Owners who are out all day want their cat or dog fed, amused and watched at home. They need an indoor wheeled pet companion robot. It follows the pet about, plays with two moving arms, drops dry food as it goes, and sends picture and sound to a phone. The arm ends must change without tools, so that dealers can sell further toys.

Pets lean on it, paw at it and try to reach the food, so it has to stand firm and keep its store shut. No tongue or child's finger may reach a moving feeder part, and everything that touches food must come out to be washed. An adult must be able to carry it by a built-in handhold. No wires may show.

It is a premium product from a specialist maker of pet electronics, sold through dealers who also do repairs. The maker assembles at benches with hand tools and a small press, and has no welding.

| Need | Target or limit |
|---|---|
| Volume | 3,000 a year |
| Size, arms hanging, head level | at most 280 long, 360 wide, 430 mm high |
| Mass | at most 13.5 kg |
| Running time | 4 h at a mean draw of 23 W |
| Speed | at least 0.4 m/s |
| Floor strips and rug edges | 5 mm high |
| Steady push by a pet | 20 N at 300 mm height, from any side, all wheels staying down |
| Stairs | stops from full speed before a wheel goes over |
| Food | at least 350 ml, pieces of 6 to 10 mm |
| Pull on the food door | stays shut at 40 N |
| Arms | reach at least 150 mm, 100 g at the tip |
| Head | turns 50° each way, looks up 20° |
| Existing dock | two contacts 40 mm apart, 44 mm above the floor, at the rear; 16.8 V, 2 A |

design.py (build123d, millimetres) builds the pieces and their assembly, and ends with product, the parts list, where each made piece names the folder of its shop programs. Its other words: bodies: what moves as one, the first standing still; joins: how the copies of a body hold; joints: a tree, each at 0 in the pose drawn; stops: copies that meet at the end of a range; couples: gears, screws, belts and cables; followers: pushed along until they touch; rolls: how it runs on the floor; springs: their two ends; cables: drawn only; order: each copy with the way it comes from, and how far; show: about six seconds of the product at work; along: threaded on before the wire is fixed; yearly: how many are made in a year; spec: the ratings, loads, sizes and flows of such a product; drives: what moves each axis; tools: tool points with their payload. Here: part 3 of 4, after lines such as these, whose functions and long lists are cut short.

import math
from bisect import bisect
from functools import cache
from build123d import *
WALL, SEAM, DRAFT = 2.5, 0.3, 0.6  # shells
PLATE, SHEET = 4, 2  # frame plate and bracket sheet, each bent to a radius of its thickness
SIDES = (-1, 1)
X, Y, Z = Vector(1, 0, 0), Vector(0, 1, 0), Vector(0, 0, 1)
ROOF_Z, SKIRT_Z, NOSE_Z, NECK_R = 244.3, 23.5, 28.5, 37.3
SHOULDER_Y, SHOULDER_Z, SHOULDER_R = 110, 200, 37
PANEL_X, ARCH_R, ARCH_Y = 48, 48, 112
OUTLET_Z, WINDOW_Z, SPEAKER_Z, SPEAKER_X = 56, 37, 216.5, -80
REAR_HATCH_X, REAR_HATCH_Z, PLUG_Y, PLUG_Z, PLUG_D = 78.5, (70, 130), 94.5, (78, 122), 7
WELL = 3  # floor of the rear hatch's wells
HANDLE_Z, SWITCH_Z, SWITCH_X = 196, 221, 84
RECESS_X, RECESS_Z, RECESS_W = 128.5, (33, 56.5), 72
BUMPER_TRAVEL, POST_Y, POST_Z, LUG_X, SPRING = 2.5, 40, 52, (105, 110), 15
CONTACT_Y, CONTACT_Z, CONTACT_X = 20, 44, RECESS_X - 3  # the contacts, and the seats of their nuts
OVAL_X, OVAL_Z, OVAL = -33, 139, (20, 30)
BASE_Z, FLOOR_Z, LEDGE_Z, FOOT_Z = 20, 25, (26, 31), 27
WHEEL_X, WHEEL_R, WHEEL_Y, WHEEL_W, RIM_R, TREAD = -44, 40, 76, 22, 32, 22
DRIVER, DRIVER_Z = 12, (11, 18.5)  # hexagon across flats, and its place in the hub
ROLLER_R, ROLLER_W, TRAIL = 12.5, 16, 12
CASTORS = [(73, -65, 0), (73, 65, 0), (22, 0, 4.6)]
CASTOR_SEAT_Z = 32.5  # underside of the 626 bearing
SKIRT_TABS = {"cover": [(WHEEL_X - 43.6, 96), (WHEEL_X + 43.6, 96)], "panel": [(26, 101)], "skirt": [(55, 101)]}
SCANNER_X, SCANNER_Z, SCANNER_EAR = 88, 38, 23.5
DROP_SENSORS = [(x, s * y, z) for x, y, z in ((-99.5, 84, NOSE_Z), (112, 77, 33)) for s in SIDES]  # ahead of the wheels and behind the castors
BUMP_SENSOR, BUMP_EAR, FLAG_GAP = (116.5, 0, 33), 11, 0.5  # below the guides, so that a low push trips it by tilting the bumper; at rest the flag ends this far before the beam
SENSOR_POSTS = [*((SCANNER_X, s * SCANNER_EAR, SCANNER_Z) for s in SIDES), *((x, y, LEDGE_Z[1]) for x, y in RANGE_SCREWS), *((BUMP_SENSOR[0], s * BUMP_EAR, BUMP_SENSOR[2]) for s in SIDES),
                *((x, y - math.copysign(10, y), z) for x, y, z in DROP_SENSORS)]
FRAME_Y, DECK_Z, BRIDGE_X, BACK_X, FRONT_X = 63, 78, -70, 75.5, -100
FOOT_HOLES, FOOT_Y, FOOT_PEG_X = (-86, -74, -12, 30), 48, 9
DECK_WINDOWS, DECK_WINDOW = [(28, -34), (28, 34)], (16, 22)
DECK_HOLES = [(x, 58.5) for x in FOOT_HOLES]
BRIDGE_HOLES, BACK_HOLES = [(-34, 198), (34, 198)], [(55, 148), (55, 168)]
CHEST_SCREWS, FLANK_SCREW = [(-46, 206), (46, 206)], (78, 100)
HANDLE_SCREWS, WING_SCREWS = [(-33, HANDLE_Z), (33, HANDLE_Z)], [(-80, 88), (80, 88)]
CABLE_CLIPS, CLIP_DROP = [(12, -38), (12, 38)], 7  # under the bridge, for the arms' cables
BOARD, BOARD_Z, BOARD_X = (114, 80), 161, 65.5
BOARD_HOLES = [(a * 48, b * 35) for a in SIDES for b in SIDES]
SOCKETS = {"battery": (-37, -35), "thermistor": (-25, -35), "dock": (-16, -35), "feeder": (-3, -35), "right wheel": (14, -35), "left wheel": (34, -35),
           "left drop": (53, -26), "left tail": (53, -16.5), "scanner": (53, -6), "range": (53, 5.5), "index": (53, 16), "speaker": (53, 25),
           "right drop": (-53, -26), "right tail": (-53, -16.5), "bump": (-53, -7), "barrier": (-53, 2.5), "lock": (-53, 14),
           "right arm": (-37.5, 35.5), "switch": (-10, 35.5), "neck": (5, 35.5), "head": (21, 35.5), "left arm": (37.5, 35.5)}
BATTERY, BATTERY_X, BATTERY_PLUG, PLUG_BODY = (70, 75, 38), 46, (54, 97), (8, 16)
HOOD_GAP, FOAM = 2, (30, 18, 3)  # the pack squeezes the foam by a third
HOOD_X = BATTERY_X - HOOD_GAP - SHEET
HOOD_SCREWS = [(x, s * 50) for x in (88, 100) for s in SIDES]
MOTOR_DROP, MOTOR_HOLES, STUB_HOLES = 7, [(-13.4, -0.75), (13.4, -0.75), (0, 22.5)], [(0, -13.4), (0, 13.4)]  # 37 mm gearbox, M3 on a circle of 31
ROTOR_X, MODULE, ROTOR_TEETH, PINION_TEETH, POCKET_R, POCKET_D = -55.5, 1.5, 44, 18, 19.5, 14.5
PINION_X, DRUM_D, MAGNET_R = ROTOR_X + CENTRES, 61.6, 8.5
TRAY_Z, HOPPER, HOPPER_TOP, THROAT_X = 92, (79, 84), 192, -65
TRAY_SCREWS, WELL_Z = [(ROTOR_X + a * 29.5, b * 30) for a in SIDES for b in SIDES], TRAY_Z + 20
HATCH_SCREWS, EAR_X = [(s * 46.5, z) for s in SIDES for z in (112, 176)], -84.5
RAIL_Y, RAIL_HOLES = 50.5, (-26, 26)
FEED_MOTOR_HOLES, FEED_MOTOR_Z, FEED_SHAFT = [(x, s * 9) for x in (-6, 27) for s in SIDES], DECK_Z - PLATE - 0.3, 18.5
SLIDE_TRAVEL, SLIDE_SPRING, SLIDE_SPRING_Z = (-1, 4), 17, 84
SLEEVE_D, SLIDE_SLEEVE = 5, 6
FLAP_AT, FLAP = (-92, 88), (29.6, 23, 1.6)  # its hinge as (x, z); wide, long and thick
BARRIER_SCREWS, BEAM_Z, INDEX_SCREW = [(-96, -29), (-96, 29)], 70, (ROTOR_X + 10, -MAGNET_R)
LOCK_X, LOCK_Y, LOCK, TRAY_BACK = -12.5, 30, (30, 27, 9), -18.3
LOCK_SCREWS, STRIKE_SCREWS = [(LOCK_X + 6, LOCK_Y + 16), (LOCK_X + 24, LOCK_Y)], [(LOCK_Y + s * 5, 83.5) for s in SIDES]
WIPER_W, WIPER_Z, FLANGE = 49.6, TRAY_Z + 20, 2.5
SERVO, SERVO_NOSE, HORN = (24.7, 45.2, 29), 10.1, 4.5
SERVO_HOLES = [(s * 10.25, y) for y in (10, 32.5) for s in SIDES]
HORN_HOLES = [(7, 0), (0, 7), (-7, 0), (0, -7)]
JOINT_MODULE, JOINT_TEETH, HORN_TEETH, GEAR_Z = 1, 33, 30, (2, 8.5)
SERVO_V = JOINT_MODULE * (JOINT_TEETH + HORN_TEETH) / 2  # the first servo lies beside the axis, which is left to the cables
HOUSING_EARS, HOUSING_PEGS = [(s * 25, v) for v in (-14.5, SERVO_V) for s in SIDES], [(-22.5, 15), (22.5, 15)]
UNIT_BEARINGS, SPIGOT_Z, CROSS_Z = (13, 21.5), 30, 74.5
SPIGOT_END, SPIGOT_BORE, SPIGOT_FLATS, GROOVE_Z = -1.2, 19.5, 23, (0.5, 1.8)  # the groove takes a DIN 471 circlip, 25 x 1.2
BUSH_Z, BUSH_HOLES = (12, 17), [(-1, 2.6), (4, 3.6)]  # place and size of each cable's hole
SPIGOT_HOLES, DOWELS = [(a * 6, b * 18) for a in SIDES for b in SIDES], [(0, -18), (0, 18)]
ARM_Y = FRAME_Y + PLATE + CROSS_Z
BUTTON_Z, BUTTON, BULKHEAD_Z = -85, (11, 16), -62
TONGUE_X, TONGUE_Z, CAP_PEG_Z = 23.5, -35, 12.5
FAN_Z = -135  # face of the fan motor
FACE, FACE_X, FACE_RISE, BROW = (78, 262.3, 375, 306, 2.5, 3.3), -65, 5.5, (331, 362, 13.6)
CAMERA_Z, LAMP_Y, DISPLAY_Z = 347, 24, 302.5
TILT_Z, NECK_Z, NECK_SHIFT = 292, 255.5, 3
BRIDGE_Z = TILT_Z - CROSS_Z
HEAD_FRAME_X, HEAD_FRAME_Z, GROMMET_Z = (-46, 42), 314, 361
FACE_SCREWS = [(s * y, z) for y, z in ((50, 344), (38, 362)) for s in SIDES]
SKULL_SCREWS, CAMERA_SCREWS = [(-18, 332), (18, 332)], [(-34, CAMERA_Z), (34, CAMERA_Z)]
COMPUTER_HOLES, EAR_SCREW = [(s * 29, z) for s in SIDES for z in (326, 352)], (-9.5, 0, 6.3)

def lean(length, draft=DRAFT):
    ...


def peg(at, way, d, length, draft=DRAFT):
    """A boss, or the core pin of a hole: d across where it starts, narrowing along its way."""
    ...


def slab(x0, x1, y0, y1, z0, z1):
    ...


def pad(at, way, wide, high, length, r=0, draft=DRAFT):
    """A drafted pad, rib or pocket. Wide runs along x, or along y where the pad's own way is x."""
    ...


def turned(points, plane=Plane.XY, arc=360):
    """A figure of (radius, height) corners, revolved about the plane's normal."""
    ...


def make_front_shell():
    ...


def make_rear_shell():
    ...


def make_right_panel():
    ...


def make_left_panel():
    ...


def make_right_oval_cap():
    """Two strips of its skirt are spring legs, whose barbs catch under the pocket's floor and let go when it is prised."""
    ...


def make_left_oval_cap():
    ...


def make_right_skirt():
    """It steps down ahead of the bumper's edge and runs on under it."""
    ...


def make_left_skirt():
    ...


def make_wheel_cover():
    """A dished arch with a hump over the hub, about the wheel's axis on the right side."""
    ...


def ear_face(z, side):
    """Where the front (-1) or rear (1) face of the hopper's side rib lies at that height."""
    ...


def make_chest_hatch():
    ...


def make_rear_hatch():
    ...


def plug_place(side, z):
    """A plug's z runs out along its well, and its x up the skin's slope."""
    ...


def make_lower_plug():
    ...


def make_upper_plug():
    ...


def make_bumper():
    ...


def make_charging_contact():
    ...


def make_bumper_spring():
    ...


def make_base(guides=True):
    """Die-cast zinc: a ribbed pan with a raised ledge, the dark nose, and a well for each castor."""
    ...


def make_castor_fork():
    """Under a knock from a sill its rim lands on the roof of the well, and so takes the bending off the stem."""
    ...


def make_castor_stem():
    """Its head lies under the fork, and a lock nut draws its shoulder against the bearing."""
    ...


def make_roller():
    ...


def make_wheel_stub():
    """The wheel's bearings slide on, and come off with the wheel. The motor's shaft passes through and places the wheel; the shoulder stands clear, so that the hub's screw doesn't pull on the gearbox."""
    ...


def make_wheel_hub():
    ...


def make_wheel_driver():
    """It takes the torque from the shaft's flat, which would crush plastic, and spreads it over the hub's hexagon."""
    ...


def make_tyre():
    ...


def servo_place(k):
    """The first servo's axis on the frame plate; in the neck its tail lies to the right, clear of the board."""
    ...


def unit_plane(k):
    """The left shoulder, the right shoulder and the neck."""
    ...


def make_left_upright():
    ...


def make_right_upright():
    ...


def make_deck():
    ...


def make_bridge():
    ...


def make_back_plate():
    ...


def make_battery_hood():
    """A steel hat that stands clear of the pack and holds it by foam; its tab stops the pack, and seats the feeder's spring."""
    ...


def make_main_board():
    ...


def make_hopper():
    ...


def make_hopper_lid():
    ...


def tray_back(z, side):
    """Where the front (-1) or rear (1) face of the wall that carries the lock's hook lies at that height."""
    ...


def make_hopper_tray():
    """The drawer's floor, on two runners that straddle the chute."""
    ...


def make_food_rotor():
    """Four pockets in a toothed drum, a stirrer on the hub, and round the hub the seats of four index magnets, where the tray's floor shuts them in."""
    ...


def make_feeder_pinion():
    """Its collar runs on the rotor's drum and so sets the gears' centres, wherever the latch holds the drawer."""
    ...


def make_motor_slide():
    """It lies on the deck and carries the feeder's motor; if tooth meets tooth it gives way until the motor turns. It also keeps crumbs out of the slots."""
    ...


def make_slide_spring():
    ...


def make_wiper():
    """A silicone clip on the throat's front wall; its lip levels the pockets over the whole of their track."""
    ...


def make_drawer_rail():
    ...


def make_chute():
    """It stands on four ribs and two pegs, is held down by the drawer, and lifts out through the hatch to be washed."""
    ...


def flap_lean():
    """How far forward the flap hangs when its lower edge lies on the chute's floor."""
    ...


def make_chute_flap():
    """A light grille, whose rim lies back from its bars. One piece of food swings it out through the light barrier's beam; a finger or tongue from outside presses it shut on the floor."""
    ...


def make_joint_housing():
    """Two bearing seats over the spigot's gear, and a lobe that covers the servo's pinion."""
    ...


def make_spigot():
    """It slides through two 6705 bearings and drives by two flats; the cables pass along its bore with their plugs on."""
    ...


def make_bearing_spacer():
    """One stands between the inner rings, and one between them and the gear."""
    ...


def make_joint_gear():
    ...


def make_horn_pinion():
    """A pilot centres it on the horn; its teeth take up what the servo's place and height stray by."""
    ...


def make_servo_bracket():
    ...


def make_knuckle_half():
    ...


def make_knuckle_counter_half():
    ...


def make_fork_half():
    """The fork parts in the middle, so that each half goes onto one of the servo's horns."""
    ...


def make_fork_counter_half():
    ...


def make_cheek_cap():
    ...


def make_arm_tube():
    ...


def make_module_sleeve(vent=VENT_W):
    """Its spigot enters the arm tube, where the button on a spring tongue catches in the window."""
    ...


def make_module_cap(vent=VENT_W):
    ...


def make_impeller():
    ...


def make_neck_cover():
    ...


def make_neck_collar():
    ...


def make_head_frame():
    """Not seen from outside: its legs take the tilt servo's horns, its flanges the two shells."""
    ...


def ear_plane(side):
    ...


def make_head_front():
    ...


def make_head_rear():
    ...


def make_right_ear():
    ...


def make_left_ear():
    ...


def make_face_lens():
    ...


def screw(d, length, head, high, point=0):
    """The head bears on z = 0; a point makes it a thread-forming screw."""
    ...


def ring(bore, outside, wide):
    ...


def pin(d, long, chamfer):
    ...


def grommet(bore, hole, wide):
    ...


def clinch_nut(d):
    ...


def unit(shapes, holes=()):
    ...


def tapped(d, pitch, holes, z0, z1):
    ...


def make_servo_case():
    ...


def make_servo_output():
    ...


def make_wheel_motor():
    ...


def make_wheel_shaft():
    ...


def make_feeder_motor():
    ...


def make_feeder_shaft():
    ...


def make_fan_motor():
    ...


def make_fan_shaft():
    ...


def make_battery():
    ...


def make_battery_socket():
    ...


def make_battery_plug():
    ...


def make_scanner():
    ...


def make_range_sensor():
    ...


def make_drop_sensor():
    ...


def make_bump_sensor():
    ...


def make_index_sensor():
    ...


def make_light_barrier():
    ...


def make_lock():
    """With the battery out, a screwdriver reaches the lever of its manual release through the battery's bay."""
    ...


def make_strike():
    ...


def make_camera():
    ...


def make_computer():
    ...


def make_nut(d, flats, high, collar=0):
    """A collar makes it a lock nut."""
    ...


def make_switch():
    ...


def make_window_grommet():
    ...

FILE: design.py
def make_circlip():
    """To DIN 471 as it lies in its groove: 3 wide at the back, with lugs of 4.4."""
    lugs = [pad((s * 3.6, 13.4, 0), Z, 4.6, 5.6, 1.2, 1.5, 0) & peg((0, 0, 0), Z, 32.7, 1.2, 0) for s in SIDES]
    return unit([peg((0, -0.65, 0), Z, 28.6, 1.2, 0), *lugs], [peg((0, 0, 0), Z, 23.9, 1.2, 0), slab(-1.3, 1.3, 0, 17, 0, 1.2), *(peg((s * 3.6, 13.8, 0), Z, 2, 1.2, 0) for s in SIDES)])


def make_wire_bush():
    return unit([peg((0, 0, BUSH_Z[0]), Z, SPIGOT_BORE + 0.2, BUSH_Z[1] - BUSH_Z[0], 0)], [peg((0, v, 0), Z, d, SPIGOT_Z, 0) for v, d in BUSH_HOLES])


def make_cable_clip():
    """It hangs from z = 0, and the cable runs through it along x."""
    eye = Plane(origin=(-2, 0, -CLIP_DROP), z_dir=X)
    return unit([pad((0, 0, 0), -Z, 12, 12, 1.5, 2, 0), slab(-2, 2, -1.2, 1.2, -CLIP_DROP, 0), eye * peg((0, 0, 0), Z, 5.6, 4, 0)], [eye * peg((0, 0, 0), Z, 3.6, 4, 0)])


# ---------------------------------------------------------------- places
def seat(at, way):
    """A screw's place: its head bears at that point and looks that way."""
    return Plane(origin=at, z_dir=way).location


def seats(holes, z, way=Z, frame=Location()):
    return [frame * seat((u, v, z), way) for u, v in holes]


def across(holes, x, way):
    return [seat((x, y, z), way) for y, z in holes]


UNITS = [unit_plane(k).location for k in range(3)]
CROSSES = [u * Plane(origin=(SERVO[2] / 2, 0, CROSS_Z), x_dir=-Y, z_dir=X).location for u in UNITS]
HORNS = [u * Pos(0, SERVO_V, 0) for u in UNITS]
SERVOS = [*(servo_place(k) * Pos(0, 0, -PLATE) for k in range(3)), *CROSSES]
ARMS = [Pos(0, s * ARM_Y, SHOULDER_Z) for s in SIDES]
FORKS = [ARMS[0] * Rot(0, 0, 180), ARMS[1]]
WHEELS = [Plane(origin=(WHEEL_X, s * FRAME_Y, WHEEL_R), x_dir=X * -s, z_dir=Y * s).location for s in SIDES]
HUBS = [w * Pos(0, 0, WHEEL_Y - FRAME_Y) for w in WHEELS]
FEED_MOTOR, ROTOR = Pos(PINION_X, 0, FEED_MOTOR_Z), Pos(ROTOR_X, 0, TRAY_Z + 0.05)
BATTERY_SOCKET = Plane(origin=(BACK_X, *BATTERY_PLUG), x_dir=Y, z_dir=X).location
FOAM_PADS = [*(Plane(origin=Vector(BATTERY_X + 33, 0, DECK_Z + BATTERY[2] / 2) + way * (size / 2 + HOOD_GAP), x_dir=X, z_dir=-way) for way, size in ((Z, BATTERY[2]), (-Y, BATTERY[1]), (Y, BATTERY[1]))),
             Plane(origin=(HOOD_X + SHEET, 0, DECK_Z + 17), x_dir=Z, z_dir=X)]
BOARD_PLACE = Plane(origin=(BOARD_X, 0, BOARD_Z), x_dir=-Y, z_dir=-X).location
PLUGS = [(s * PLUG_Y, z) for z in PLUG_Z for s in SIDES]


def flanks(frame, holes, out):
    """Screws into both faces of a cross servo, with their heads that far from its case."""
    return [*seats(holes, out, Z, frame), *seats(holes, -SERVO[2] - out, -Z, frame)]


def through_uprights(holes):
    return [seat((x, s * (FRAME_Y + PLATE), z), Y * s) for s in SIDES for x, z in holes]


if __name__ == "__main__":
    m4x8 = screw(4, 8, 7.6, 2.2)
    m3x6, m3x8, m3x10, m3x12 = (screw(3, length, 5.7, 1.65) for length in (6, 8, 10, 12))
    m25x6, m25x8, m25x12 = (screw(2.5, length, 4.5, 2.5) for length in (6, 8, 12))
    m2x6, m2x8 = (screw(2, length, 4, 1.6) for length in (6, 8))
    st6, st9, st13 = (screw(2.9, length, 5.5, 2.4, 2.3) for length in (6.5, 9.5, 13))
    st22 = screw(2.2, 6.5, 4.2, 1.8, 1.75)
    servo_case, servo_output, circlip = make_servo_case(), make_servo_output(), make_circlip()
    wheel_motor, wheel_shaft, fan_motor, fan_shaft, drop_sensor = make_wheel_motor(), make_wheel_shaft(), make_fan_motor(), make_fan_shaft(), make_drop_sensor()
    joint_inner, joint_outer, wheel_inner, wheel_outer, castor_inner, castor_outer = (ring(*size) for size in ((25, 27.6, 4), (27.7, 32, 4), (15, 17.9, 5), (18, 24, 5), (6, 10.2, 6), (10.3, 19, 6)))
    axle = pin(4, 22, 0.4)
    washer, small_washer, standoff, spring_peg, neck_sleeve, slide_sleeve = (ring(*size) for size in ((4.3, 9, 0.8), (3.2, 7, 0.5), (3, 4.2, 10), (3, 4.2, 8), (3.2, SLEEVE_D, 4), (3.2, SLEEVE_D, SLIDE_SLEEVE)))
    nut, lock_nut, bush, clip, foam = make_nut(3, 5.5, 2.4), make_nut(5, 8, 4.7, 1.5), make_wire_bush(), make_cable_clip(), pad((0, 0, 0), Z, *FOAM, 0, 0)
    dowel, magnet = pin(3, 6, 0.3), pin(3, 3, 0.15)
    window_grommet, clinch3, clinch25 = make_window_grommet(), clinch_nut(3), clinch_nut(2.5)
    socket = turned([(0, -0.5), (4, -0.5), (4, 0), (5, 0), (5, 2), (6.5, 2), (6.5, 4), (0, 4)])
    contact_pad = turned([(0, -0.5), (5, -0.5), (5, -2.5), (6.4, -2.5), (6.4, -4), (0, -4)])
    speaker = turned([(0, 0), (14, 0), (14, 3), (8, 5), (8, 8), (0, 8)])
    display = pad((FACE_X + WALL, 0, DISPLAY_Z), X, 118.8, 65.3, 3, 2, 0)
    assembly = Compound(children=[
        make_base(),  # Base-1
        *[Pos(x, y, z) * make_castor_fork() for x, y, z in CASTORS],  # Castor fork
        *[Pos(x, y, z + CASTOR_SEAT_Z) * make_castor_stem() for x, y, z in CASTORS],  # Castor stem
        *[Pos(x, y, z + CASTOR_SEAT_Z + 6) * lock_nut for x, y, z in CASTORS],  # Castor nut
        *[Pos(x, y, z + CASTOR_SEAT_Z) * castor_inner for x, y, z in CASTORS],  # Castor bearing inner ring
        *[Pos(x, y, z + CASTOR_SEAT_Z) * castor_outer for x, y, z in CASTORS],  # Castor bearing outer ring
        *[seat((x + TRAIL, y, z + ROLLER_R), Y) * make_roller() for x, y, z in CASTORS],  # Roller
        *[seat((x + TRAIL, y - 11, z + ROLLER_R), Y) * axle for x, y, z in CASTORS],  # Roller axle
        make_left_skirt(),  # Left skirt-1
        make_right_skirt(),  # Right skirt-1
        *[Pos(WHEEL_X, 0, 0) * Rot(0, 0, 90 - 90 * s) * make_wheel_cover() for s in SIDES],  # Wheel cover
        *[seat((x, s * y, SKIRT_Z + lean(ARCH_Y - y - 2)), -Z) * st6 for group in SKIRT_TABS.values() for s in SIDES for x, y in group],  # Skirt screw
        make_bumper(),  # Bumper-1
        *[seat((LUG_X[1], s * POST_Y, POST_Z), X) * make_bumper_spring() for s in SIDES],  # Bumper spring
        *[seat((LUG_X[0], s * POST_Y, POST_Z), -X) * washer for s in SIDES],  # Bumper washer
        *[seat((LUG_X[0] - 0.8, s * POST_Y, POST_Z), -X) * st9 for s in SIDES],  # Bumper screw
        *[seat((RECESS_X, s * CONTACT_Y, CONTACT_Z), X) * make_charging_contact() for s in SIDES],  # Charging contact
        *[seat((CONTACT_X, s * CONTACT_Y, CONTACT_Z), -X) * nut for s in SIDES],  # Contact nut
        Pos(SCANNER_X, 0, SCANNER_Z) * make_scanner(),  # Laser scanner-1
        make_range_sensor(),  # Range sensor-1
        Pos(BUMP_SENSOR) * make_bump_sensor(),  # Bump sensor-1
        *[Pos(x, y, z) * Rot(0, 0, -math.copysign(90, y)) * drop_sensor for x, y, z in DROP_SENSORS],  # Drop sensor
        *[Pos(x, y, z + 2) * st6 for x, y, z in SENSOR_POSTS],  # Sensor screw
        make_left_upright(),  # Left upright-1
        make_right_upright(),  # Right upright-1
        make_deck(),  # Deck-1
        *[Pos(x, y, DECK_Z) * window_grommet for x, y in DECK_WINDOWS],  # Window grommet
        make_bridge(),  # Bridge-1
        *[Pos(x, y, BRIDGE_Z - PLATE) * clip for x, y in CABLE_CLIPS],  # Cable clip
        make_back_plate(),  # Back plate-1
        *[at * m4x8 for at in seats([(x, s * FOOT_Y) for s in SIDES for x in FOOT_HOLES], FOOT_Z - PLATE, -Z)],  # Foot screw
        *[at * m4x8 for holes in (DECK_HOLES, BRIDGE_HOLES, BACK_HOLES) for at in through_uprights(holes)],  # Frame screw
        *[w * wheel_motor for w in WHEELS],  # Wheel motor
        *[w * wheel_shaft for w in WHEELS],  # Wheel motor shaft
        *[w * Pos(0, 0, PLATE) * make_wheel_stub() for w in WHEELS],  # Wheel stub
        *[at * m3x12 for w in WHEELS for at in seats(MOTOR_HOLES[:2], PLATE + 3, Z, w)],  # Gearbox screw
        *[at * m3x8 for w in WHEELS for at in seats(MOTOR_HOLES[2:], PLATE, Z, w)],  # Motor screw
        *[at * m3x6 for w in WHEELS for at in seats(STUB_HOLES, PLATE + 3, Z, w)],  # Stub screw
        *[h * Pos(0, 0, z) * wheel_inner for h in HUBS for z in (5, 0)],  # Wheel bearing inner ring
        *[h * Pos(0, 0, z) * wheel_outer for h in HUBS for z in (5, 0)],  # Wheel bearing outer ring
        *[h * Pos(0, 0, DRIVER_Z[0]) * make_wheel_driver() for h in HUBS],  # Wheel driver
        *[h * make_wheel_hub() for h in HUBS],  # Wheel hub
        *[h * make_tyre() for h in HUBS],  # Tyre
        *[h * Pos(0, 0, DRIVER_Z[1] + 2) * m3x8 for h in HUBS],  # Hub screw
        make_battery(),  # Battery-1
        make_battery_hood(),  # Battery hood-1
        *[place.location * foam for place in FOAM_PADS],  # Foam pad
        *[at * m3x6 for at in seats(HOOD_SCREWS, DECK_Z + SHEET)],  # Hood screw
        BATTERY_SOCKET * make_battery_socket(),  # Battery socket-1
        BATTERY_SOCKET * make_battery_plug(),  # Battery plug-1
        BOARD_PLACE * make_main_board(),  # Main board-1
        *[at * standoff for at in seats(BOARD_HOLES, BOARD_X - BACK_X, Z, BOARD_PLACE)],  # Stand-off
        *[at * m3x6 for at in seats(BOARD_HOLES, 1.6, Z, BOARD_PLACE)],  # Board screw
        FEED_MOTOR * make_feeder_motor(),  # Feeder motor-1
        FEED_MOTOR * make_feeder_shaft(),  # Feeder motor shaft-1
        Pos(PINION_X, 0, DECK_Z) * make_motor_slide(),  # Motor slide-1
        *[at * slide_sleeve for at in seats(FEED_MOTOR_HOLES, 0, Z, FEED_MOTOR)],  # Slide sleeve
        *[at * small_washer for at in seats(FEED_MOTOR_HOLES, SLIDE_SLEEVE, Z, FEED_MOTOR)],  # Slide washer
        *[at * m3x10 for at in seats(FEED_MOTOR_HOLES, SLIDE_SLEEVE + 0.5, Z, FEED_MOTOR)],  # Feeder screw
        seat((HOOD_X, 0, SLIDE_SPRING_Z), -X) * make_slide_spring(),  # Slide spring-1
        seat((HOOD_X + SHEET, 0, SLIDE_SPRING_Z), -X) * spring_peg,  # Spring peg-1
        Pos(PINION_X, 0, TRAY_Z + 1) * make_feeder_pinion(),  # Feeder pinion-1
        FEED_MOTOR * Pos(0, 0, FEED_SHAFT + 3) * m3x8,  # Pinion screw-1
        make_chute(),  # Chute-1
        Pos(FLAP_AT[0], 0, FLAP_AT[1]) * Rot(0, flap_lean(), 0) * make_chute_flap(),  # Chute flap-1
        Pos(BARRIER_SCREWS[0][0], 0, DECK_Z - PLATE) * make_light_barrier(),  # Light barrier-1
        *[at * m3x6 for at in seats(BARRIER_SCREWS, DECK_Z - PLATE - FLANGE, -Z)],  # Barrier screw
        Pos(ROTOR_X, -MAGNET_R, DECK_Z) * make_index_sensor(),  # Index sensor-1
        Pos(*INDEX_SCREW, DECK_Z + 2) * m3x6,  # Index screw-1
        *[Pos(ROTOR_X, s * RAIL_Y, DECK_Z) * Rot(0, 0, 90 - 90 * s) * make_drawer_rail() for s in SIDES],  # Drawer rail
        *[at * m3x8 for at in seats([(ROTOR_X + x, s * RAIL_Y) for s in SIDES for x in RAIL_HOLES], DECK_Z + 3.9)],  # Rail screw
        make_lock(),  # Drawer lock-1
        *[at * m3x12 for at in seats(LOCK_SCREWS, DECK_Z + LOCK[2])],  # Lock screw
        make_strike(),  # Lock hook-1
        *[seat((tray_back(z, -1), y, z), -X) * m3x6 for y, z in STRIKE_SCREWS],  # Hook screw
        make_hopper(),  # Hopper-1
        make_hopper_lid(),  # Hopper lid-1
        make_hopper_tray(),  # Hopper tray-1
        Pos(THROAT_X, 0, 0) * make_wiper(),  # Wiper-1
        ROTOR * make_food_rotor(),  # Food rotor-1
        *[ROTOR * Rot(0, 0, 90 * k) * Pos(MAGNET_R, 0, 0.2) * magnet for k in range(4)],  # Index magnet
        *[at * st9 for at in seats(TRAY_SCREWS, WELL_Z - 2, -Z)],  # Tray screw
        make_chest_hatch(),  # Chest hatch-1
        *[seat((ear_face(z, 1), y, z), X) * st9 for y, z in HATCH_SCREWS],  # Chest hatch screw
        *[at * servo_case for at in SERVOS],  # Servo
        *[at * servo_output for at in SERVOS],  # Servo output
        *[at * m2x8 for place in SERVOS[:3] for at in seats(SERVO_HOLES, PLATE, Z, place)],  # Servo screw
        *[h * make_horn_pinion() for h in HORNS],  # Horn pinion
        *[at * m25x12 for h in HORNS for at in seats(HORN_HOLES, GEAR_Z[1], Z, h)],  # Horn screw
        *[u * make_joint_housing() for u in UNITS],  # Joint housing
        *[at * m3x6 for u in UNITS for at in seats(HOUSING_EARS, 3, Z, u)],  # Housing screw
        *[u * Pos(0, 0, z) * joint_inner for u in UNITS for z in UNIT_BEARINGS],  # Joint bearing inner ring
        *[u * Pos(0, 0, z) * joint_outer for u in UNITS for z in UNIT_BEARINGS],  # Joint bearing outer ring
        *[u * make_spigot() for u in UNITS],  # Spigot
        *[u * bush for u in UNITS],  # Wire bush
        *[u * Pos(0, 0, z) * make_bearing_spacer() for u in UNITS for z in (GEAR_Z[1], UNIT_BEARINGS[0] + 4)],  # Bearing spacer
        *[u * make_joint_gear() for u in UNITS],  # Joint gear
        *[u * Pos(0, 0, GROOVE_Z[1] - 1.2) * circlip for u in UNITS],  # Circlip
        *[at * dowel for u in UNITS for at in seats(DOWELS, SPIGOT_Z + SHEET, -Z, u)],  # Dowel
        *[u * make_servo_bracket() for u in UNITS],  # Servo bracket
        *[at * m3x6 for u in UNITS[:2] for at in seats(SPIGOT_HOLES, SPIGOT_Z + SHEET, Z, u)],  # Bracket screw
        *[at * neck_sleeve for at in seats(SPIGOT_HOLES, SPIGOT_Z + SHEET, Z, UNITS[2])],  # Neck sleeve
        *[at * small_washer for at in seats(SPIGOT_HOLES, SPIGOT_Z + SHEET + 4, Z, UNITS[2])],  # Neck washer
        *[at * m3x10 for at in seats(SPIGOT_HOLES, SPIGOT_Z + SHEET + 4.5, Z, UNITS[2])],  # Neck screw
        *[at * m2x6 for c, holes in [*((c, SERVO_HOLES[2:]) for c in CROSSES), (CROSSES[2], SERVO_HOLES[:2])] for at in flanks(c, holes, SHEET)],  # Cross servo screw
        make_left_panel(),  # Left side panel-1
        make_right_panel(),  # Right side panel-1
        *[seat((OVAL_X, s * (FRAME_Y + PLATE + WALL), OVAL_Z), Y * s) * m3x6 for s in SIDES],  # Panel screw
        make_left_oval_cap(),  # Left oval cap-1
        make_right_oval_cap(),  # Right oval cap-1
        make_front_shell(),  # Front shell-1
        seat((SPEAKER_X, 0, SPEAKER_Z), X) * speaker,  # Speaker-1
        *[at * st13 for at in across(CHEST_SCREWS, BRIDGE_X + PLATE, X) + across([(s * FLANK_SCREW[0], FLANK_SCREW[1]) for s in SIDES], FRONT_X + PLATE, X)],  # Front shell screw
        make_rear_shell(),  # Rear shell-1
        seat((SWITCH_X, 0, SWITCH_Z), X) * make_switch(),  # Power switch-1
        *[at * m4x8 for at in across(HANDLE_SCREWS, BACK_X + 3, X)],  # Handle screw
        *[at * m3x8 for at in across(WING_SCREWS, REAR_HATCH_X, X)],  # Rear shell screw
        make_rear_hatch(),  # Rear hatch-1
        *[at * st9 for at in across(PLUGS, REAR_HATCH_X + WELL, X)],  # Rear hatch screw
        *[plug_place(s, PLUG_Z[0])[0].location * make_lower_plug() for s in SIDES],  # Lower plug
        *[plug_place(s, PLUG_Z[1])[0].location * make_upper_plug() for s in SIDES],  # Upper plug
        *[f * make_knuckle_half() for f in FORKS],  # Knuckle half
        *[f * make_knuckle_counter_half() for f in FORKS],  # Knuckle counter half
        *[at * m2x8 for c in CROSSES[:2] for at in flanks(c, SERVO_HOLES[:2], SHEET + 1.7)],  # Knuckle screw
        *[f * make_fork_half() for f in FORKS],  # Fork half
        *[f * make_fork_counter_half() for f in FORKS],  # Fork counter half
        *[at * m25x8 for c in CROSSES[:2] for at in flanks(c, HORN_HOLES, HORN + 4)],  # Fork screw
        *[f * Rot(0, 0, turn) * make_cheek_cap() for f in FORKS for turn in (0, 180)],  # Cheek cap
        *[a * make_arm_tube() for a in ARMS],  # Arm tube
        *[f * seat((s * 25.65, 0, TONGUE_Z), X * s) * st9 for f in FORKS for s in (1, -1)],  # Tube screw
        *[a * Pos(0, 0, BULKHEAD_Z) * socket for a in ARMS],  # Module socket
        *[a * Pos(0, 0, BULKHEAD_Z) * contact_pad for a in ARMS],  # Module contact pad
        *[a * make_module_sleeve() for a in ARMS],  # Module sleeve
        *[a * make_module_cap() for a in ARMS],  # Module cap
        *[a * Pos(0, 0, FAN_Z) * fan_motor for a in ARMS],  # Fan motor
        *[a * Pos(0, 0, FAN_Z) * fan_shaft for a in ARMS],  # Fan motor shaft
        *[a * Pos(0, 0, FAN_Z) * make_impeller() for a in ARMS],  # Impeller
        make_neck_cover(),  # Neck cover-1
        make_neck_collar(),  # Neck collar-1
        make_head_frame(),  # Head frame-1
        *[at * clinch25 for at in across(COMPUTER_HOLES, HEAD_FRAME_X[0], -X)],  # Computer nut
        *[at * clinch3 for at in across(SKULL_SCREWS, HEAD_FRAME_X[1] - SHEET, -X)],  # Head nut
        seat((HEAD_FRAME_X[0], 0, GROMMET_Z), X) * grommet(5, 8, SHEET),  # Grommet-1
        *[at * m25x6 for at in flanks(CROSSES[2], HORN_HOLES, HORN + SHEET)],  # Tilt screw
        make_computer(),  # Computer-1
        *[at * m25x12 for at in across(COMPUTER_HOLES, HEAD_FRAME_X[0] + SHEET + 6.6, X)],  # Computer screw
        make_head_front(),  # Front head shell-1
        make_face_lens(),  # Face lens-1
        display,  # Display-1
        make_camera(),  # Camera-1
        *[at * st22 for at in across(CAMERA_SCREWS, FACE_X + WALL + 6.1, X)],  # Camera screw
        ear_plane(-1).location * make_left_ear(),  # Left ear-1
        ear_plane(1).location * make_right_ear(),  # Right ear-1
        *[ear_plane(s).location * seat(EAR_SCREW, -Z) * st9 for s in SIDES],  # Ear screw
        *[at * st9 for at in across(FACE_SCREWS, HEAD_FRAME_X[0] + SHEET, X)],  # Face screw
        make_head_rear(),  # Rear head shell-1
        *[at * m3x6 for at in across(SKULL_SCREWS, HEAD_FRAME_X[1] + 2, X)],  # Head screw
    ])


# ---------------------------------------------------------------- the product
PALE, GREY, DARK, ZINC = "#dcd8d3 plastic", "#7d8083 plastic", "#3b3d3e plastic", "zinc steel"
HANDS = ("left", "right")
MADE = [("PC-ABS", PALE, "Front shell, Rear shell, Left side panel, Right side panel, Left oval cap, Right oval cap, Left skirt, Right skirt, Chest hatch, Rear hatch, Bumper, Fork half, "
         "Fork counter half, Cheek cap, Arm tube, Module sleeve, Module cap, Neck collar, Front head shell, Rear head shell, Left ear, Right ear"),
        ("PC-ABS", GREY, "Knuckle half, Knuckle counter half"), ("ABS", DARK, "Wheel cover, Wheel hub, Neck cover, Impeller"), ("PC", "#0d0e10 plastic", "Face lens"),
        ("TPE", PALE, "Lower plug, Upper plug"), ("TPU", "black rubber", "Tyre"), ("silicone", "#e9e6df rubber", "Wiper"),
        ("PA6-GF30", DARK, "Joint housing, Castor fork"), ("PA6", "#efe9d8 plastic", "Feeder pinion"), ("acetal (POM)", DARK, "Roller, Drawer rail, Motor slide"), ("acetal (POM)", "white plastic", "Food rotor"),
        ("PP", "#e4e6e6 plastic", "Hopper, Hopper lid, Hopper tray, Chute, Chute flap"), ("zinc", "#2a2b2c paint", "Base"),
        ("mild steel S235", ZINC, "Left upright, Right upright, Deck, Bridge, Back plate"), ("steel DC01", ZINC, "Battery hood, Servo bracket, Head frame"),
        ("free-cutting steel 11SMnPb30", "blackened steel", "Spigot, Bearing spacer, Wheel stub"), ("sintered steel", "steel", "Wheel driver, Joint gear, Horn pinion"), ("cold-heading steel C10C", ZINC, "Castor stem"), ("brass C260", "gold", "Charging contact"),
        ("stainless steel 304", "stainless steel", "Bumper spring, Slide spring"), ("FR4", "green", "Main board")]
# Machine screws and nuts are bought with a dry thread-locking patch; the joints' gears are greased.
STANDARD = {"ISO7380 M4x8": "Foot screw, Frame screw, Handle screw", "ISO7380 M3x12": "Gearbox screw, Lock screw", "ISO7380 M3x10": "Neck screw, Feeder screw",
            "ISO7380 M3x8": "Motor screw, Hub screw, Pinion screw, Rail screw, Rear shell screw",
            "ISO7380 M3x6": "Stub screw, Board screw, Hood screw, Barrier screw, Index screw, Hook screw, Housing screw, Bracket screw, Panel screw, Head screw",
            "ISO4762 M2.5x12": "Computer screw, Horn screw", "ISO4762 M2.5x8": "Fork screw", "ISO4762 M2.5x6": "Tilt screw",
            "ISO7045 M2x8": "Servo screw, Knuckle screw", "ISO7045 M2x6": "Cross servo screw",
            "TAPPING 2.9x6.5": "Sensor screw", "TAPPING 2.9x13": "Front shell screw", "TAPPING 2.2x6.5": "Camera screw",
            "TAPPING 2.9x9.5": "Bumper screw, Rear hatch screw, Tube screw, Ear screw, Face screw",
            "ISO7089 M4": "Bumper washer", "ISO7089 M3": "Slide washer, Neck washer", "ISO4032 M3": "Contact nut", "ISO7040 M5": "Castor nut", "ISO2338 3x6": "Dowel", "MAGNET 3x3": "Index magnet",
            "STANDOFF M3x10": "Stand-off", "STANDOFF M3x8": "Spring peg", "CLINCH M2.5": "Computer nut", "CLINCH M3": "Head nut",
            "BEARING 626": "Castor bearing inner ring, Castor bearing outer ring", "BEARING 6802": "Wheel bearing inner ring, Wheel bearing outer ring"}


def bought(what, grams, finish="black plastic", material="ABS", **more):
    return {"bought": what, "grams": grams, "finish": finish, "material": material, **more}


SERVO_NAME = "serial bus servo 12 V, steel gears 345:1, 2.9 N m stall, magnetic encoder, two horns"
WHEEL_MOTOR_NAME = "DC gear motor 37 mm 12 V 10 W, 50:1, 120 rpm, with Hall encoder"
FEEDER_MOTOR_NAME = "DC worm gear motor 370, 12 V 2 W, 40 rpm"
FAN_MOTOR_NAME = "DC motor 15.5 mm, 12 V 1 W, 6000 rpm, with knurled 2 mm shaft"
LOCK_NAME = "electric cabinet latch 12 V, 1 A pulse, holds 150 N, with ejector, door switch, manual release and hook"
BEARING_NAME = "thin-section ball bearing 6705-2RS, 25 x 32 x 4"
UNITS_BOUGHT = {
    "Servo": bought(SERVO_NAME, 54, threads=tapped(2, 0.4, SERVO_HOLES, 0, -5.5) + tapped(2, 0.4, SERVO_HOLES, -SERVO[2], 5.5 - SERVO[2])),
    "Servo output": bought(SERVO_NAME, 12, "aluminium", "aluminium", threads=tapped(2.5, 0.45, HORN_HOLES, HORN, 0.5) + tapped(2.5, 0.45, HORN_HOLES, -SERVO[2] - HORN, -SERVO[2] - 0.5)),
    "Wheel motor": bought(WHEEL_MOTOR_NAME, 195, "steel", "steel", threads=tapped(3, 0.5, MOTOR_HOLES, 0, -6.5)),
    "Wheel motor shaft": bought(WHEEL_MOTOR_NAME, 8, "steel", "steel", threads=tapped(3, 0.5, [(0, 0)], 30, 22)),
    "Feeder motor": bought(FEEDER_MOTOR_NAME, 160, "steel", "steel", threads=tapped(3, 0.5, FEED_MOTOR_HOLES, 0, -6)),
    "Feeder motor shaft": bought(FEEDER_MOTOR_NAME, 6, "steel", "steel", threads=tapped(3, 0.5, [(0, 0)], FEED_SHAFT, FEED_SHAFT - 8)),
    "Fan motor": bought(FAN_MOTOR_NAME, 12, "steel", "steel"),
    "Fan motor shaft": bought(FAN_MOTOR_NAME, 0.6, "steel", "steel"),
    "Joint bearing inner ring": bought(BEARING_NAME, 3, "steel", "steel"),
    "Joint bearing outer ring": bought(BEARING_NAME, 4, "steel", "steel"),
    "Roller axle": bought("stainless pin 4 x 22, knurled at one end", 2.2, "stainless steel", "stainless steel 304"),
    "Circlip": bought("circlip DIN 471, 25 x 1.2", 2, "blackened steel", "spring steel", flexible=True),
    "Wire bush": bought("split rubber gland insert 19.7 x 5 for two cables, 2.6 and 3.6 mm", 1.7, "black rubber", "rubber"),
    "Cable clip": bought("adhesive cable clip 12 x 12", 0.4, material="PA6"),
    "Neck sleeve": bought("steel spacer 3.2 x 5 x 4", 0.4, ZINC, "steel"),
    "Slide sleeve": bought("steel spacer 3.2 x 5 x 6", 0.5, ZINC, "steel"),
    "Foam pad": bought("adhesive foam pad 30 x 18 x 3", 0.2, "black rubber", "foam"),
    "Window grommet": bought("oblong rubber grommet for a 16 x 22 hole in 4 mm plate", 0.7, "black rubber", "rubber"),
    "Grommet": bought("rubber grommet for an 8 mm hole in 2 mm sheet", 0.2, "black rubber", "rubber"),
    "Battery": bought("lithium-ion battery pack 4S2P 14.4 V 6800 mAh, 20 A, with protection board and thermistor", 430, "#2f5fb0 plastic"),
    "Battery socket": bought("keyed snap-in panel socket, two poles of 20 A and two for signals", 3, "#e0b020 plastic", "PA6"),
    "Battery plug": bought("keyed plug, two poles of 20 A and two for signals", 3, "#e0b020 plastic", "PA6"),
    "Laser scanner": bought("laser scanner 360 degrees, 5 V 1 W, serial", 47),
    "Range sensor": bought("time-of-flight range sensor, 8 x 8 zones, with window, 3.3 V", 8, "#141416 plastic"),
    "Drop sensor": bought("infrared drop sensor 3.3 V", 3),
    "Bump sensor": bought("slotted light switch 3.3 V", 2),
    "Index sensor": bought("Hall switch 3.3 V in a sealed housing", 2),
    "Light barrier": bought("fork light barrier, 35 mm gap, 3.3 V", 8),
    "Drawer lock": bought(LOCK_NAME, 24),
    "Lock hook": bought(LOCK_NAME, 2, "steel", "steel", threads=[{"male": False, "d": 3, "pitch": 0.5, "from": [tray_back(z, 1), y, z], "to": [TRAY_BACK + 3, y, z]} for y, z in STRIKE_SCREWS]),
    "Speaker": bought("speaker 28 mm, 4 ohm 2 W, with adhesive gasket", 11),
    "Power switch": bought("latching push button 12 mm, 24 V 0.1 A, snap-in", 6, PALE),
    "Module socket": bought("spring-pin connector 4-pole 2 A, round 10 mm", 2),
    "Module contact pad": bought("target for spring-pin connector 4-pole 2 A, round 10 mm", 2),
    "Display": bought("display 5 inch 1280 x 720, 1.5 W, with adhesive frame", 45, "#08090b plastic"),
    "Camera": bought("camera module 1080p with two infrared lamps and two microphones, 5 V 1 W", 14, "#1b1d26 plastic"),

    "Computer": bought("computer module 5 V 4 W with Wi-Fi antenna, audio amplifier, heat sink and spacers", 55, "aluminium", "aluminium"),
}


def of(name, *numbers):
    return [f"{name}-{k}" for k in numbers or (1,)]


def nth(name, k, count=1):
    """The k-th set of that many copies."""
    return of(name, *range(k * count + 1, (k + 1) * count + 1))


def one(name, k=0):
    return f"{name}-{k + 1}"


def put(copies, way=None, travel=30, **more):
    return {"put": copies, **({} if way is None else {"from": way, "travel": travel}), **more}


def group(name, steps, way, travel):
    return [{"group": name, "steps": steps}, put(["@" + name], way, travel)]


def rings(name, k):
    return [one(name + " inner ring", k), one(name + " outer ring", k)]


def turning(k):
    """What the first servo of a two-axis unit turns."""
    return [*(one(name, k) for name in ("Spigot", "Joint gear", "Wire bush", "Circlip", "Servo bracket")), *nth("Joint bearing inner ring", k, 2), *nth("Bearing spacer", k, 2), *nth("Dowel", k, 2),
            one("Servo", k + 3), *nth("Cross servo screw", k, 4)]


def unit_steps(k):
    """The outer rings are pressed in alone, and the spigot slides through the inner ones. The split bush goes in last, round the cables."""
    out = unit_plane(k).z_dir
    spigot = group(f"spigot {k + 1}", [put([one("Spigot", k)]), put(nth("Dowel", k, 2), out, 10)], out, 40)
    cartridge = [put([one("Joint housing", k)]), put(rings("Joint bearing", 2 * k), -out), put([one("Bearing spacer", 2 * k + 1)], out), put(rings("Joint bearing", 2 * k + 1), out), *spigot,
                 put([one("Bearing spacer", 2 * k)], -out), put([one("Joint gear", k)], -out), put([one("Circlip", k)], -out)]
    return [put([one("Servo", k), one("Servo output", k)], -out), put(nth("Servo screw", k, 4), out), put([one("Horn pinion", k)], out), put(nth("Horn screw", k, 4), out),
            *group(f"joint {k + 1}", cartridge, out, 30), put(nth("Housing screw", k, 4), out), put([one("Wire bush", k)], out)]


def from_both_sides(name, k, count, way):
    return [put(nth(name, 2 * k + j, count), way * s, 20) for j, s in enumerate((1, -1))]


def cross_steps(k):
    plane = unit_plane(k)
    steps = [put([one("Servo bracket", k)]), put([one("Servo", k + 3), one("Servo output", k + 3)], plane.z_dir, 50), *from_both_sides("Cross servo screw", k, 2, plane.x_dir)]
    return group(f"cross servo {k + 1}", steps + from_both_sides("Cross servo screw", 3, 2, plane.x_dir) * (k == 2), plane.z_dir, 40)


def castor_steps(k):
    fork = [put([one("Castor fork", k)]), put([one("Castor stem", k)], -Z, 45), put([one("Roller", k)], -Z), put([one("Roller axle", k)], Y)]
    return [put(rings("Castor bearing", k), -Z), *group(f"castor {k + 1}", fork, -Z, 35), put([one("Castor nut", k)], Z)]


def upright_steps(k):
    out = Y * SIDES[k]
    return [put(of(f"{HANDS[k].title()} upright")), *unit_steps(k), put([one("Wheel motor", k), one("Wheel motor shaft", k)], -out, 45), put([one("Motor screw", k)], out),
            put([one("Wheel stub", k)], out), put(nth("Gearbox screw", k, 2) + nth("Stub screw", k, 2), out)]


def wheel_steps(k):
    out = Y * SIDES[k]
    steps = [put([one("Wheel hub", k)]), put([one("Tyre", k)], out), put(rings("Wheel bearing", 2 * k), -out), put(rings("Wheel bearing", 2 * k + 1), -out)]  # the tyre is moulded on, not pushed on
    return [put([one("Wheel driver", k)], out), *group(f"{HANDS[k]} wheel", steps, out, 45), put([one("Hub screw", k)], out)]


def panel_steps(k):
    out, hand = Y * SIDES[k], HANDS[k].title()
    return [put(of(f"{hand} side panel"), out, 70), put([one("Panel screw", k)], out, 50), put(of(f"{hand} oval cap"), out), put([one("Wheel cover", k)], out), put([*nth("Skirt screw", k, 2), one("Skirt screw", 4 + k)], -Z, 15)]


def arm_steps(k):
    out, side = Y * SIDES[k], X * SIDES[k]
    tube = [put([one("Arm tube", k)]), put([one("Module socket", k)], Z, 45)]
    module = [put([one("Module sleeve", k)]), put([one("Module contact pad", k)], -Z, 80), put([one("Fan motor", k), one("Fan motor shaft", k)], -Z), put([one("Impeller", k)], -Z), put([one("Module cap", k)], -Z)]
    return [*cross_steps(k), put(nth("Bracket screw", k, 4), out, 60), put([one("Knuckle half", k)], side, 45), put([one("Knuckle counter half", k)], -side, 45), *from_both_sides("Knuckle screw", k, 2, side),
            put([one("Fork half", k)], side), put([one("Fork counter half", k)], -side), *from_both_sides("Fork screw", k, 4, side),
            *group(f"{HANDS[k]} tube", tube, -Z, 20), *from_both_sides("Tube screw", k, 1, side), *from_both_sides("Cheek cap", k, 1, side), *group(f"{HANDS[k]} module", module, -Z, 38)]


def frame_screws(k):
    return put([*nth("Frame screw", k, 4), *nth("Frame screw", 4 + k, 2), *nth("Frame screw", 6 + k, 2)], Y * SIDES[k], 20)


DECK_STEPS = [put(of("Deck")), put(nth("Window grommet", 0, 2), Z, 10), put(of("Feeder motor") + of("Feeder motor shaft"), -Z, 45), put(of("Motor slide"), Z),
              *(put(nth(name, 0, 4), Z) for name in ("Slide sleeve", "Slide washer", "Feeder screw")), put(of("Feeder pinion"), Z), put(of("Pinion screw"), Z), put(of("Light barrier"), -Z), put(nth("Barrier screw", 0, 2), -Z),
              put([*nth("Drawer rail", 0, 2), *of("Drawer lock"), *of("Index sensor")], Z), put([*nth("Rail screw", 0, 4), *nth("Lock screw", 0, 2), *of("Index screw")], Z)]
# The frame is built lying on its left upright: the cross plates stand in its slots, and the right upright goes onto their tabs.
FRAME_STEPS = [*upright_steps(0), *group("deck", DECK_STEPS, Y, 80), *group("bridge", [put(of("Bridge")), put(nth("Cable clip", 0, 2), -Z), *unit_steps(2)], Y, 80),
               *group("back plate", [put(of("Back plate")), put([*nth("Stand-off", 0, 4), *of("Battery socket")], X), put(of("Main board"), -X), put(nth("Board screw", 0, 4), -X)], Y, 100),
               frame_screws(0), *group("right side", upright_steps(1), Y, 95), frame_screws(1)]
HOOD_STEPS = [put(of("Battery hood")), put(of("Spring peg"), X), *(put([one("Foam pad", k)], place.z_dir, 10) for k, place in enumerate(FOAM_PADS)), put(of("Slide spring"), -X)]
ORDER = [
    put(of("Base")), *(step for k in range(3) for step in castor_steps(k)),
    put(of("Left skirt"), -Y), put(of("Right skirt"), Y), put(of("Skirt screw", 7, 8), -Z, 15),
    put(of("Bump sensor"), Z),
    *group("bumper", [put(of("Bumper")), put(nth("Charging contact", 0, 2), X), put(nth("Contact nut", 0, 2), -X), put(nth("Bumper spring", 0, 2), -X)], X, 70), put(nth("Bumper washer", 0, 2), -X, 10), put(nth("Bumper screw", 0, 2), -X, 15),
    put([*of("Laser scanner"), *of("Range sensor"), *nth("Drop sensor", 0, 4)], Z, 40), put(nth("Sensor screw", 0, len(SENSOR_POSTS)), Z, 40),
    *group("frame", FRAME_STEPS, Z, 60), put(nth("Foot screw", 0, 8), -Z, 15),
    *group("hood", HOOD_STEPS, X, 110), put(nth("Hood screw", 0, 4), Z, 20),
    *wheel_steps(0), *wheel_steps(1), *panel_steps(0), *panel_steps(1),
    *group("front shell", [put(of("Front shell")), put(of("Speaker"), X, 90)], -X, 130), put(nth("Front shell screw", 0, 4), X, 18),
    *group("rear shell", [put(of("Rear shell")), put(of("Power switch"), X)], X, 130), put(nth("Handle screw", 0, 2) + nth("Rear shell screw", 0, 2), X, 55),
    put(of("Battery") + of("Battery plug"), X, 90), put(of("Rear hatch"), X, 55), put(nth("Rear hatch screw", 0, 4), X, 50), put(nth("Lower plug", 0, 2) + nth("Upper plug", 0, 2), X, 25),
    *arm_steps(0), *arm_steps(1),
    *cross_steps(2), put(of("Neck cover"), Z, 70), put(of("Neck collar"), Z, 60), *(put(nth(name, 0, 4), Z, 60) for name in ("Neck sleeve", "Neck washer", "Neck screw")),
    *group("head frame", [put(of("Head frame")), put([*of("Grommet"), *nth("Computer nut", 0, 4), *nth("Head nut", 0, 2)], -X, 10), put(of("Computer"), X, 20), put(nth("Computer screw", 0, 4), X, 20)], Z, 40), *from_both_sides("Tilt screw", 0, 4, -Y),
    *group("face", [put(of("Front head shell")), put(of("Display"), X, 70), put(of("Camera"), X, 80), put(nth("Camera screw", 0, 2), X), put(of("Face lens"), -X),
                    *(step for k, s in enumerate(SIDES) for step in (put(of(f"{HANDS[k].title()} ear"), ear_plane(s).z_dir), put([one("Ear screw", k)], -ear_plane(s).z_dir, 15)))], -X, 70),
    put(nth("Face screw", 0, 4), X, 20), put(of("Rear head shell"), X, 80), put(nth("Head screw", 0, 2), X, 40),
    put(of("Chute"), path=[[0, 0, 28], [-70, 0, 0]]), put(of("Chute flap"), path=[[-4, 0, 28], [-40, 0, 0]]),
    *group("drawer", [put(of("Hopper")), put(of("Wiper"), -Z), *group("rotor", [put(of("Food rotor")), put(nth("Index magnet", 0, 4), -Z, 10)], -Z, 35),
                      *group("tray", [put(of("Hopper tray")), put(of("Lock hook"), X), put(nth("Hook screw", 0, 2), -X, 10)], -Z, 30), put(nth("Tray screw", 0, 4), -Z, 40),
                      put(of("Hopper lid"), Z, 10), put(of("Chest hatch"), -X), put(nth("Chest hatch screw", 0, 4), X, 20)], -X, 115),
]

BODIES = {"frame": of("Base"),
          "bumper": [*of("Bumper"), *nth("Bumper washer", 0, 2), *nth("Bumper screw", 0, 2), *nth("Charging contact", 0, 2), *nth("Contact nut", 0, 2)],
          "drawer": [*map(one, ("Hopper", "Hopper lid", "Hopper tray", "Wiper", "Chest hatch", "Lock hook")), *nth("Hook screw", 0, 2), *nth("Tray screw", 0, 4), *nth("Chest hatch screw", 0, 4)],
          "food rotor": of("Food rotor") + nth("Index magnet", 0, 4), "feeder pinion": of("Feeder pinion") + of("Pinion screw") + of("Feeder motor shaft"), "flap": of("Chute flap"),
          "motor slide": [*of("Feeder motor"), *of("Motor slide"), *nth("Slide sleeve", 0, 4), *nth("Slide washer", 0, 4), *nth("Feeder screw", 0, 4)],
          "neck": [*turning(2), *nth("Cross servo screw", 3, 4), *nth("Neck sleeve", 0, 4), *nth("Neck washer", 0, 4), *nth("Neck screw", 0, 4), *of("Neck cover"), *of("Neck collar")],
          "head": [one("Servo output", 5), *map(one, ("Head frame", "Grommet", "Computer", "Front head shell", "Rear head shell", "Face lens", "Display", "Camera", "Left ear", "Right ear")),
                   *nth("Tilt screw", 0, 8), *nth("Computer nut", 0, 4), *nth("Head nut", 0, 2), *nth("Computer screw", 0, 4), *nth("Camera screw", 0, 2), *nth("Ear screw", 0, 2), *nth("Face screw", 0, 4), *nth("Head screw", 0, 2)]}
JOINTS = [{"name": "head pan", "type": "hinge", "on": "frame", "moves": "neck", "at": [0, 0, BRIDGE_Z + 20], "axis": Z, "range": [-60, 60]},
          {"name": "head tilt", "type": "hinge", "on": "neck", "moves": "head", "at": [0, 0, TILT_Z], "axis": Y, "range": [-15, 25]},
          {"name": "bump", "type": "slide", "on": "frame", "moves": "bumper", "at": [LUG_X[1], 0, POST_Z], "axis": -X, "range": [0, BUMPER_TRAVEL]},
          {"name": "drawer", "type": "slide", "on": "frame", "moves": "drawer", "at": [ROTOR_X, 0, DECK_Z + 1], "axis": -X, "range": [0, 115], "comes_out": True, "holds_by": ["Drawer lock-1", "Lock hook-1"]},
          {"name": "food rotor", "type": "hinge", "on": "drawer", "moves": "food rotor", "at": [ROTOR_X, 0, TRAY_Z + 4], "axis": Z},
          {"name": "motor slide", "type": "slide", "on": "frame", "moves": "motor slide", "at": [PINION_X, 0, DECK_Z], "axis": X, "range": SLIDE_TRAVEL},
          {"name": "feeder pinion", "type": "hinge", "on": "motor slide", "moves": "feeder pinion", "at": [PINION_X, 0, DECK_Z - 10], "axis": Z},
          {"name": "flap", "type": "hinge", "on": "frame", "moves": "flap", "at": [FLAP_AT[0], 0, FLAP_AT[1]], "axis": Y, "range": [0, 50], "holds_by": "load"}]
JOINS = [["Face lens-1", "Front head shell-1", "glue"], ["Display-1", "Front head shell-1", "glue"], ["Speaker-1", "Front shell-1", "glue"],
         ["Power switch-1", "Rear shell-1", "snap"], ["Hopper lid-1", "Hopper-1", "rests"], ["Wiper-1", "Hopper-1", "clamp"],  # the wiper's slot is 0.2 narrower than the wall
         *([copy, "Back plate-1", "press"] for copy in nth("Stand-off", 0, 4)), ["Grommet-1", "Head frame-1", "snap"],
         *([copy, "Deck-1", "snap"] for copy in nth("Window grommet", 0, 2)), *([copy, "Bridge-1", "glue"] for copy in nth("Cable clip", 0, 2)),
         ["Chute-1", "Deck-1", "rests"], *([copy, "Food rotor-1", "press"] for copy in nth("Index magnet", 0, 4)), ["Spring peg-1", "Battery hood-1", "press"],
         *([copy, "Battery hood-1", "glue"] for copy in nth("Foam pad", 0, 4)), ["Battery socket-1", "Back plate-1", "snap"], ["Battery plug-1", "Battery socket-1", "press"],
         *([copy, "Head frame-1", "press"] for copy in nth("Computer nut", 0, 4) + nth("Head nut", 0, 2)),
         *([copy, "Rear hatch-1", "press"] for copy in nth("Lower plug", 0, 2) + nth("Upper plug", 0, 2))]


def servo_drive(joint, k, limit):
    """Each servo's torque limit is set under its 2.9 N m stall, to spare paws and fingers, the plugs and the 12 V rail."""
    return {"joint": joint, "by": [one("Servo", k), one("Servo output", k)], "rated": min(limit, 1), "peak": limit, "speed": round(270 * HORN_TEETH / JOINT_TEETH) if k < 3 else 270}


DRIVES = [servo_drive("head pan", 2, 0.6), servo_drive("head tilt", 5, 0.6), {"joint": "food rotor", "by": ["Feeder motor-1", "Feeder motor shaft-1"], "rated": 0.4, "peak": 0.6, "speed": 98}]
for k, (x, y, z) in enumerate(CASTORS):
    BODIES[f"castor {k + 1}"] = [one(name, k) for name in ("Castor fork", "Castor stem", "Castor nut", "Castor bearing inner ring", "Roller axle")]
    BODIES[f"roller {k + 1}"] = [one("Roller", k)]
    JOINTS += [{"name": f"castor {k + 1}", "type": "hinge", "on": "frame", "moves": f"castor {k + 1}", "at": [x, y, z + CASTOR_SEAT_Z + 3], "axis": Z},
               {"name": f"roller {k + 1}", "type": "hinge", "on": f"castor {k + 1}", "moves": f"roller {k + 1}", "at": [x + TRAIL, y, z + ROLLER_R], "axis": -Y}]
    # The bearing's outer ring is pressed in with retaining compound, which keeps the castor in when the zinc is warm.
    JOINS += [[one("Castor stem", k), one("Castor fork", k), "press"], [one("Roller axle", k), one("Castor fork", k), "press"], [one("Castor bearing outer ring", k), "Base-1", "press"]]
COUPLES = [{"follows": "feeder pinion", "drive": "food rotor", "ratio": -ROTOR_TEETH / PINION_TEETH, "between": ["Feeder pinion-1", "Food rotor-1"]}]
for k, (joint, axis) in enumerate((("left swing", Y), ("right swing", Y), ("head pan", Z))):
    pinion = f"{joint} pinion"
    BODIES[pinion] = [one("Servo output", k), one("Horn pinion", k), *nth("Horn screw", k, 4)]
    JOINTS += [{"name": pinion, "type": "hinge", "on": "frame", "moves": pinion, "at": SERVOS[k].position, "axis": axis}]
    COUPLES += [{"follows": pinion, "drive": joint, "ratio": -JOINT_TEETH / HORN_TEETH, "between": [one("Horn pinion", k), one("Joint gear", k)]}]
    JOINS += [[copy, one("Joint housing", k), "press"] for copy in nth("Joint bearing outer ring", k, 2)]
    JOINS += [[copy, one("Spigot", k), "press"] for copy in [*nth("Dowel", k, 2), one("Wire bush", k)]]
for k, (hand, s) in enumerate(zip(HANDS, SIDES)):
    BODIES[f"{hand} wheel"] = [*(one(name, k) for name in ("Wheel driver", "Wheel hub", "Tyre", "Hub screw", "Wheel motor shaft")), *nth("Wheel bearing outer ring", k, 2)]
    BODIES[f"{hand} shoulder"] = [*turning(k), *nth("Bracket screw", k, 4), one("Knuckle half", k), one("Knuckle counter half", k), *nth("Knuckle screw", k, 4)]
    BODIES[f"{hand} arm"] = [one("Servo output", k + 3), *nth("Fork screw", k, 8), *nth("Cheek cap", k, 2), *nth("Tube screw", k, 2),
                             *(one(name, k) for name in ("Fork half", "Fork counter half", "Arm tube", "Module socket", "Module contact pad", "Module sleeve", "Module cap", "Fan motor"))]
    BODIES[f"{hand} fan"] = [one("Impeller", k), one("Fan motor shaft", k)]
    JOINTS += [{"name": f"{hand} wheel", "type": "hinge", "on": "frame", "moves": f"{hand} wheel", "at": [WHEEL_X, s * (WHEEL_Y + 5), WHEEL_R], "axis": -Y},
               {"name": f"{hand} swing", "type": "hinge", "on": "frame", "moves": f"{hand} shoulder", "at": [0, s * (FRAME_Y + 23), SHOULDER_Z], "axis": Y, "range": [-45, 150]},
               {"name": f"{hand} lift", "type": "hinge", "on": f"{hand} shoulder", "moves": f"{hand} arm", "at": [0, s * ARM_Y, SHOULDER_Z], "axis": X * s, "range": [0, 90]},
               {"name": f"{hand} fan", "type": "hinge", "on": f"{hand} arm", "moves": f"{hand} fan", "at": [0, s * ARM_Y, SHOULDER_Z + FAN_Z], "axis": Z}]
    DRIVES += [{"joint": f"{hand} wheel", "by": [one("Wheel motor", k), one("Wheel motor shaft", k)], "rated": 0.5, "peak": 1.5, "speed": 720}, servo_drive(f"{hand} swing", k, 1.5), servo_drive(f"{hand} lift", k + 3, 1),
               {"joint": f"{hand} fan", "by": [one("Fan motor", k), one("Fan motor shaft", k)], "rated": 0.001, "peak": 0.003, "speed": 36000}]
    # The wheel bearings' inner rings slide on the stub and have no join: their balls hold them in the outer rings.
    JOINS += [[one("Tyre", k), one("Wheel hub", k), "overmould"], *([copy, one("Wheel hub", k), "press"] for copy in nth("Wheel bearing outer ring", k, 2)),
              [one("Wheel cover", k), f"{hand.title()} side panel-1", "snap"], [f"{hand.title()} oval cap-1", f"{hand.title()} side panel-1", "snap"], [one("Cheek cap", 2 * k), one("Fork half", k), "snap"], [one("Cheek cap", 2 * k + 1), one("Fork counter half", k), "snap"],
              [one("Module socket", k), one("Arm tube", k), "glue"], [one("Module sleeve", k), one("Arm tube", k), "snap"], [one("Module cap", k), one("Module sleeve", k), "glue"],
              [one("Module contact pad", k), one("Module sleeve", k), "glue"], [one("Fan motor", k), one("Module sleeve", k), "glue"], [one("Impeller", k), one("Fan motor shaft", k), "press"]]


def cable(d, *stretches, finish="black rubber"):
    """Each stretch is a body and its points; the cable passes each point in line with its neighbours."""
    through = [(body, Vector(point)) for body, points in stretches for point in points]
    points = [point for _, point in through]
    ways = [sum(((b - a).normalized() for a, b in zip(near, near[1:])), Vector()).normalized() for near in (points[max(k - 1, 0):k + 2] for k in range(len(points)))]
    return {"d": d, "finish": finish, "through": [[body, [round(v, 1) for v in point], [round(v, 2) for v in way]] for (body, point), way in zip(through, ways)]}


def from_socket(name):
    return [(BOARD_PLACE * Pos(*SOCKETS[name], z)).position for z in (8.5, 15)]


def through_deck(name, x, y):
    """From a socket on the board, down through a window in the deck."""
    start = from_socket(name)
    (_, side, high), low = start[1], DECK_Z + 14
    return [*start, (x + 6, side + (y - side) / 4, high - 10), (x, y + (side - y) / 10, low + (high - low) / 8), (x, y, DECK_Z + 1), (x, y, DECK_Z - PLATE - 1)]


def in_unit(k, points):
    return [unit_plane(k).from_local_coords(point) for point in points]


def up_spigot(k):
    """From the bush, which turns the cable with the spigot, to the second servo."""
    v = BUSH_HOLES[0][0]
    return in_unit(k, [(0, v, BUSH_Z[0] - 2), (0, v, BUSH_Z[1] + 2), (0, v, CROSS_Z - SERVO[1] + SERVO_NOSE)])
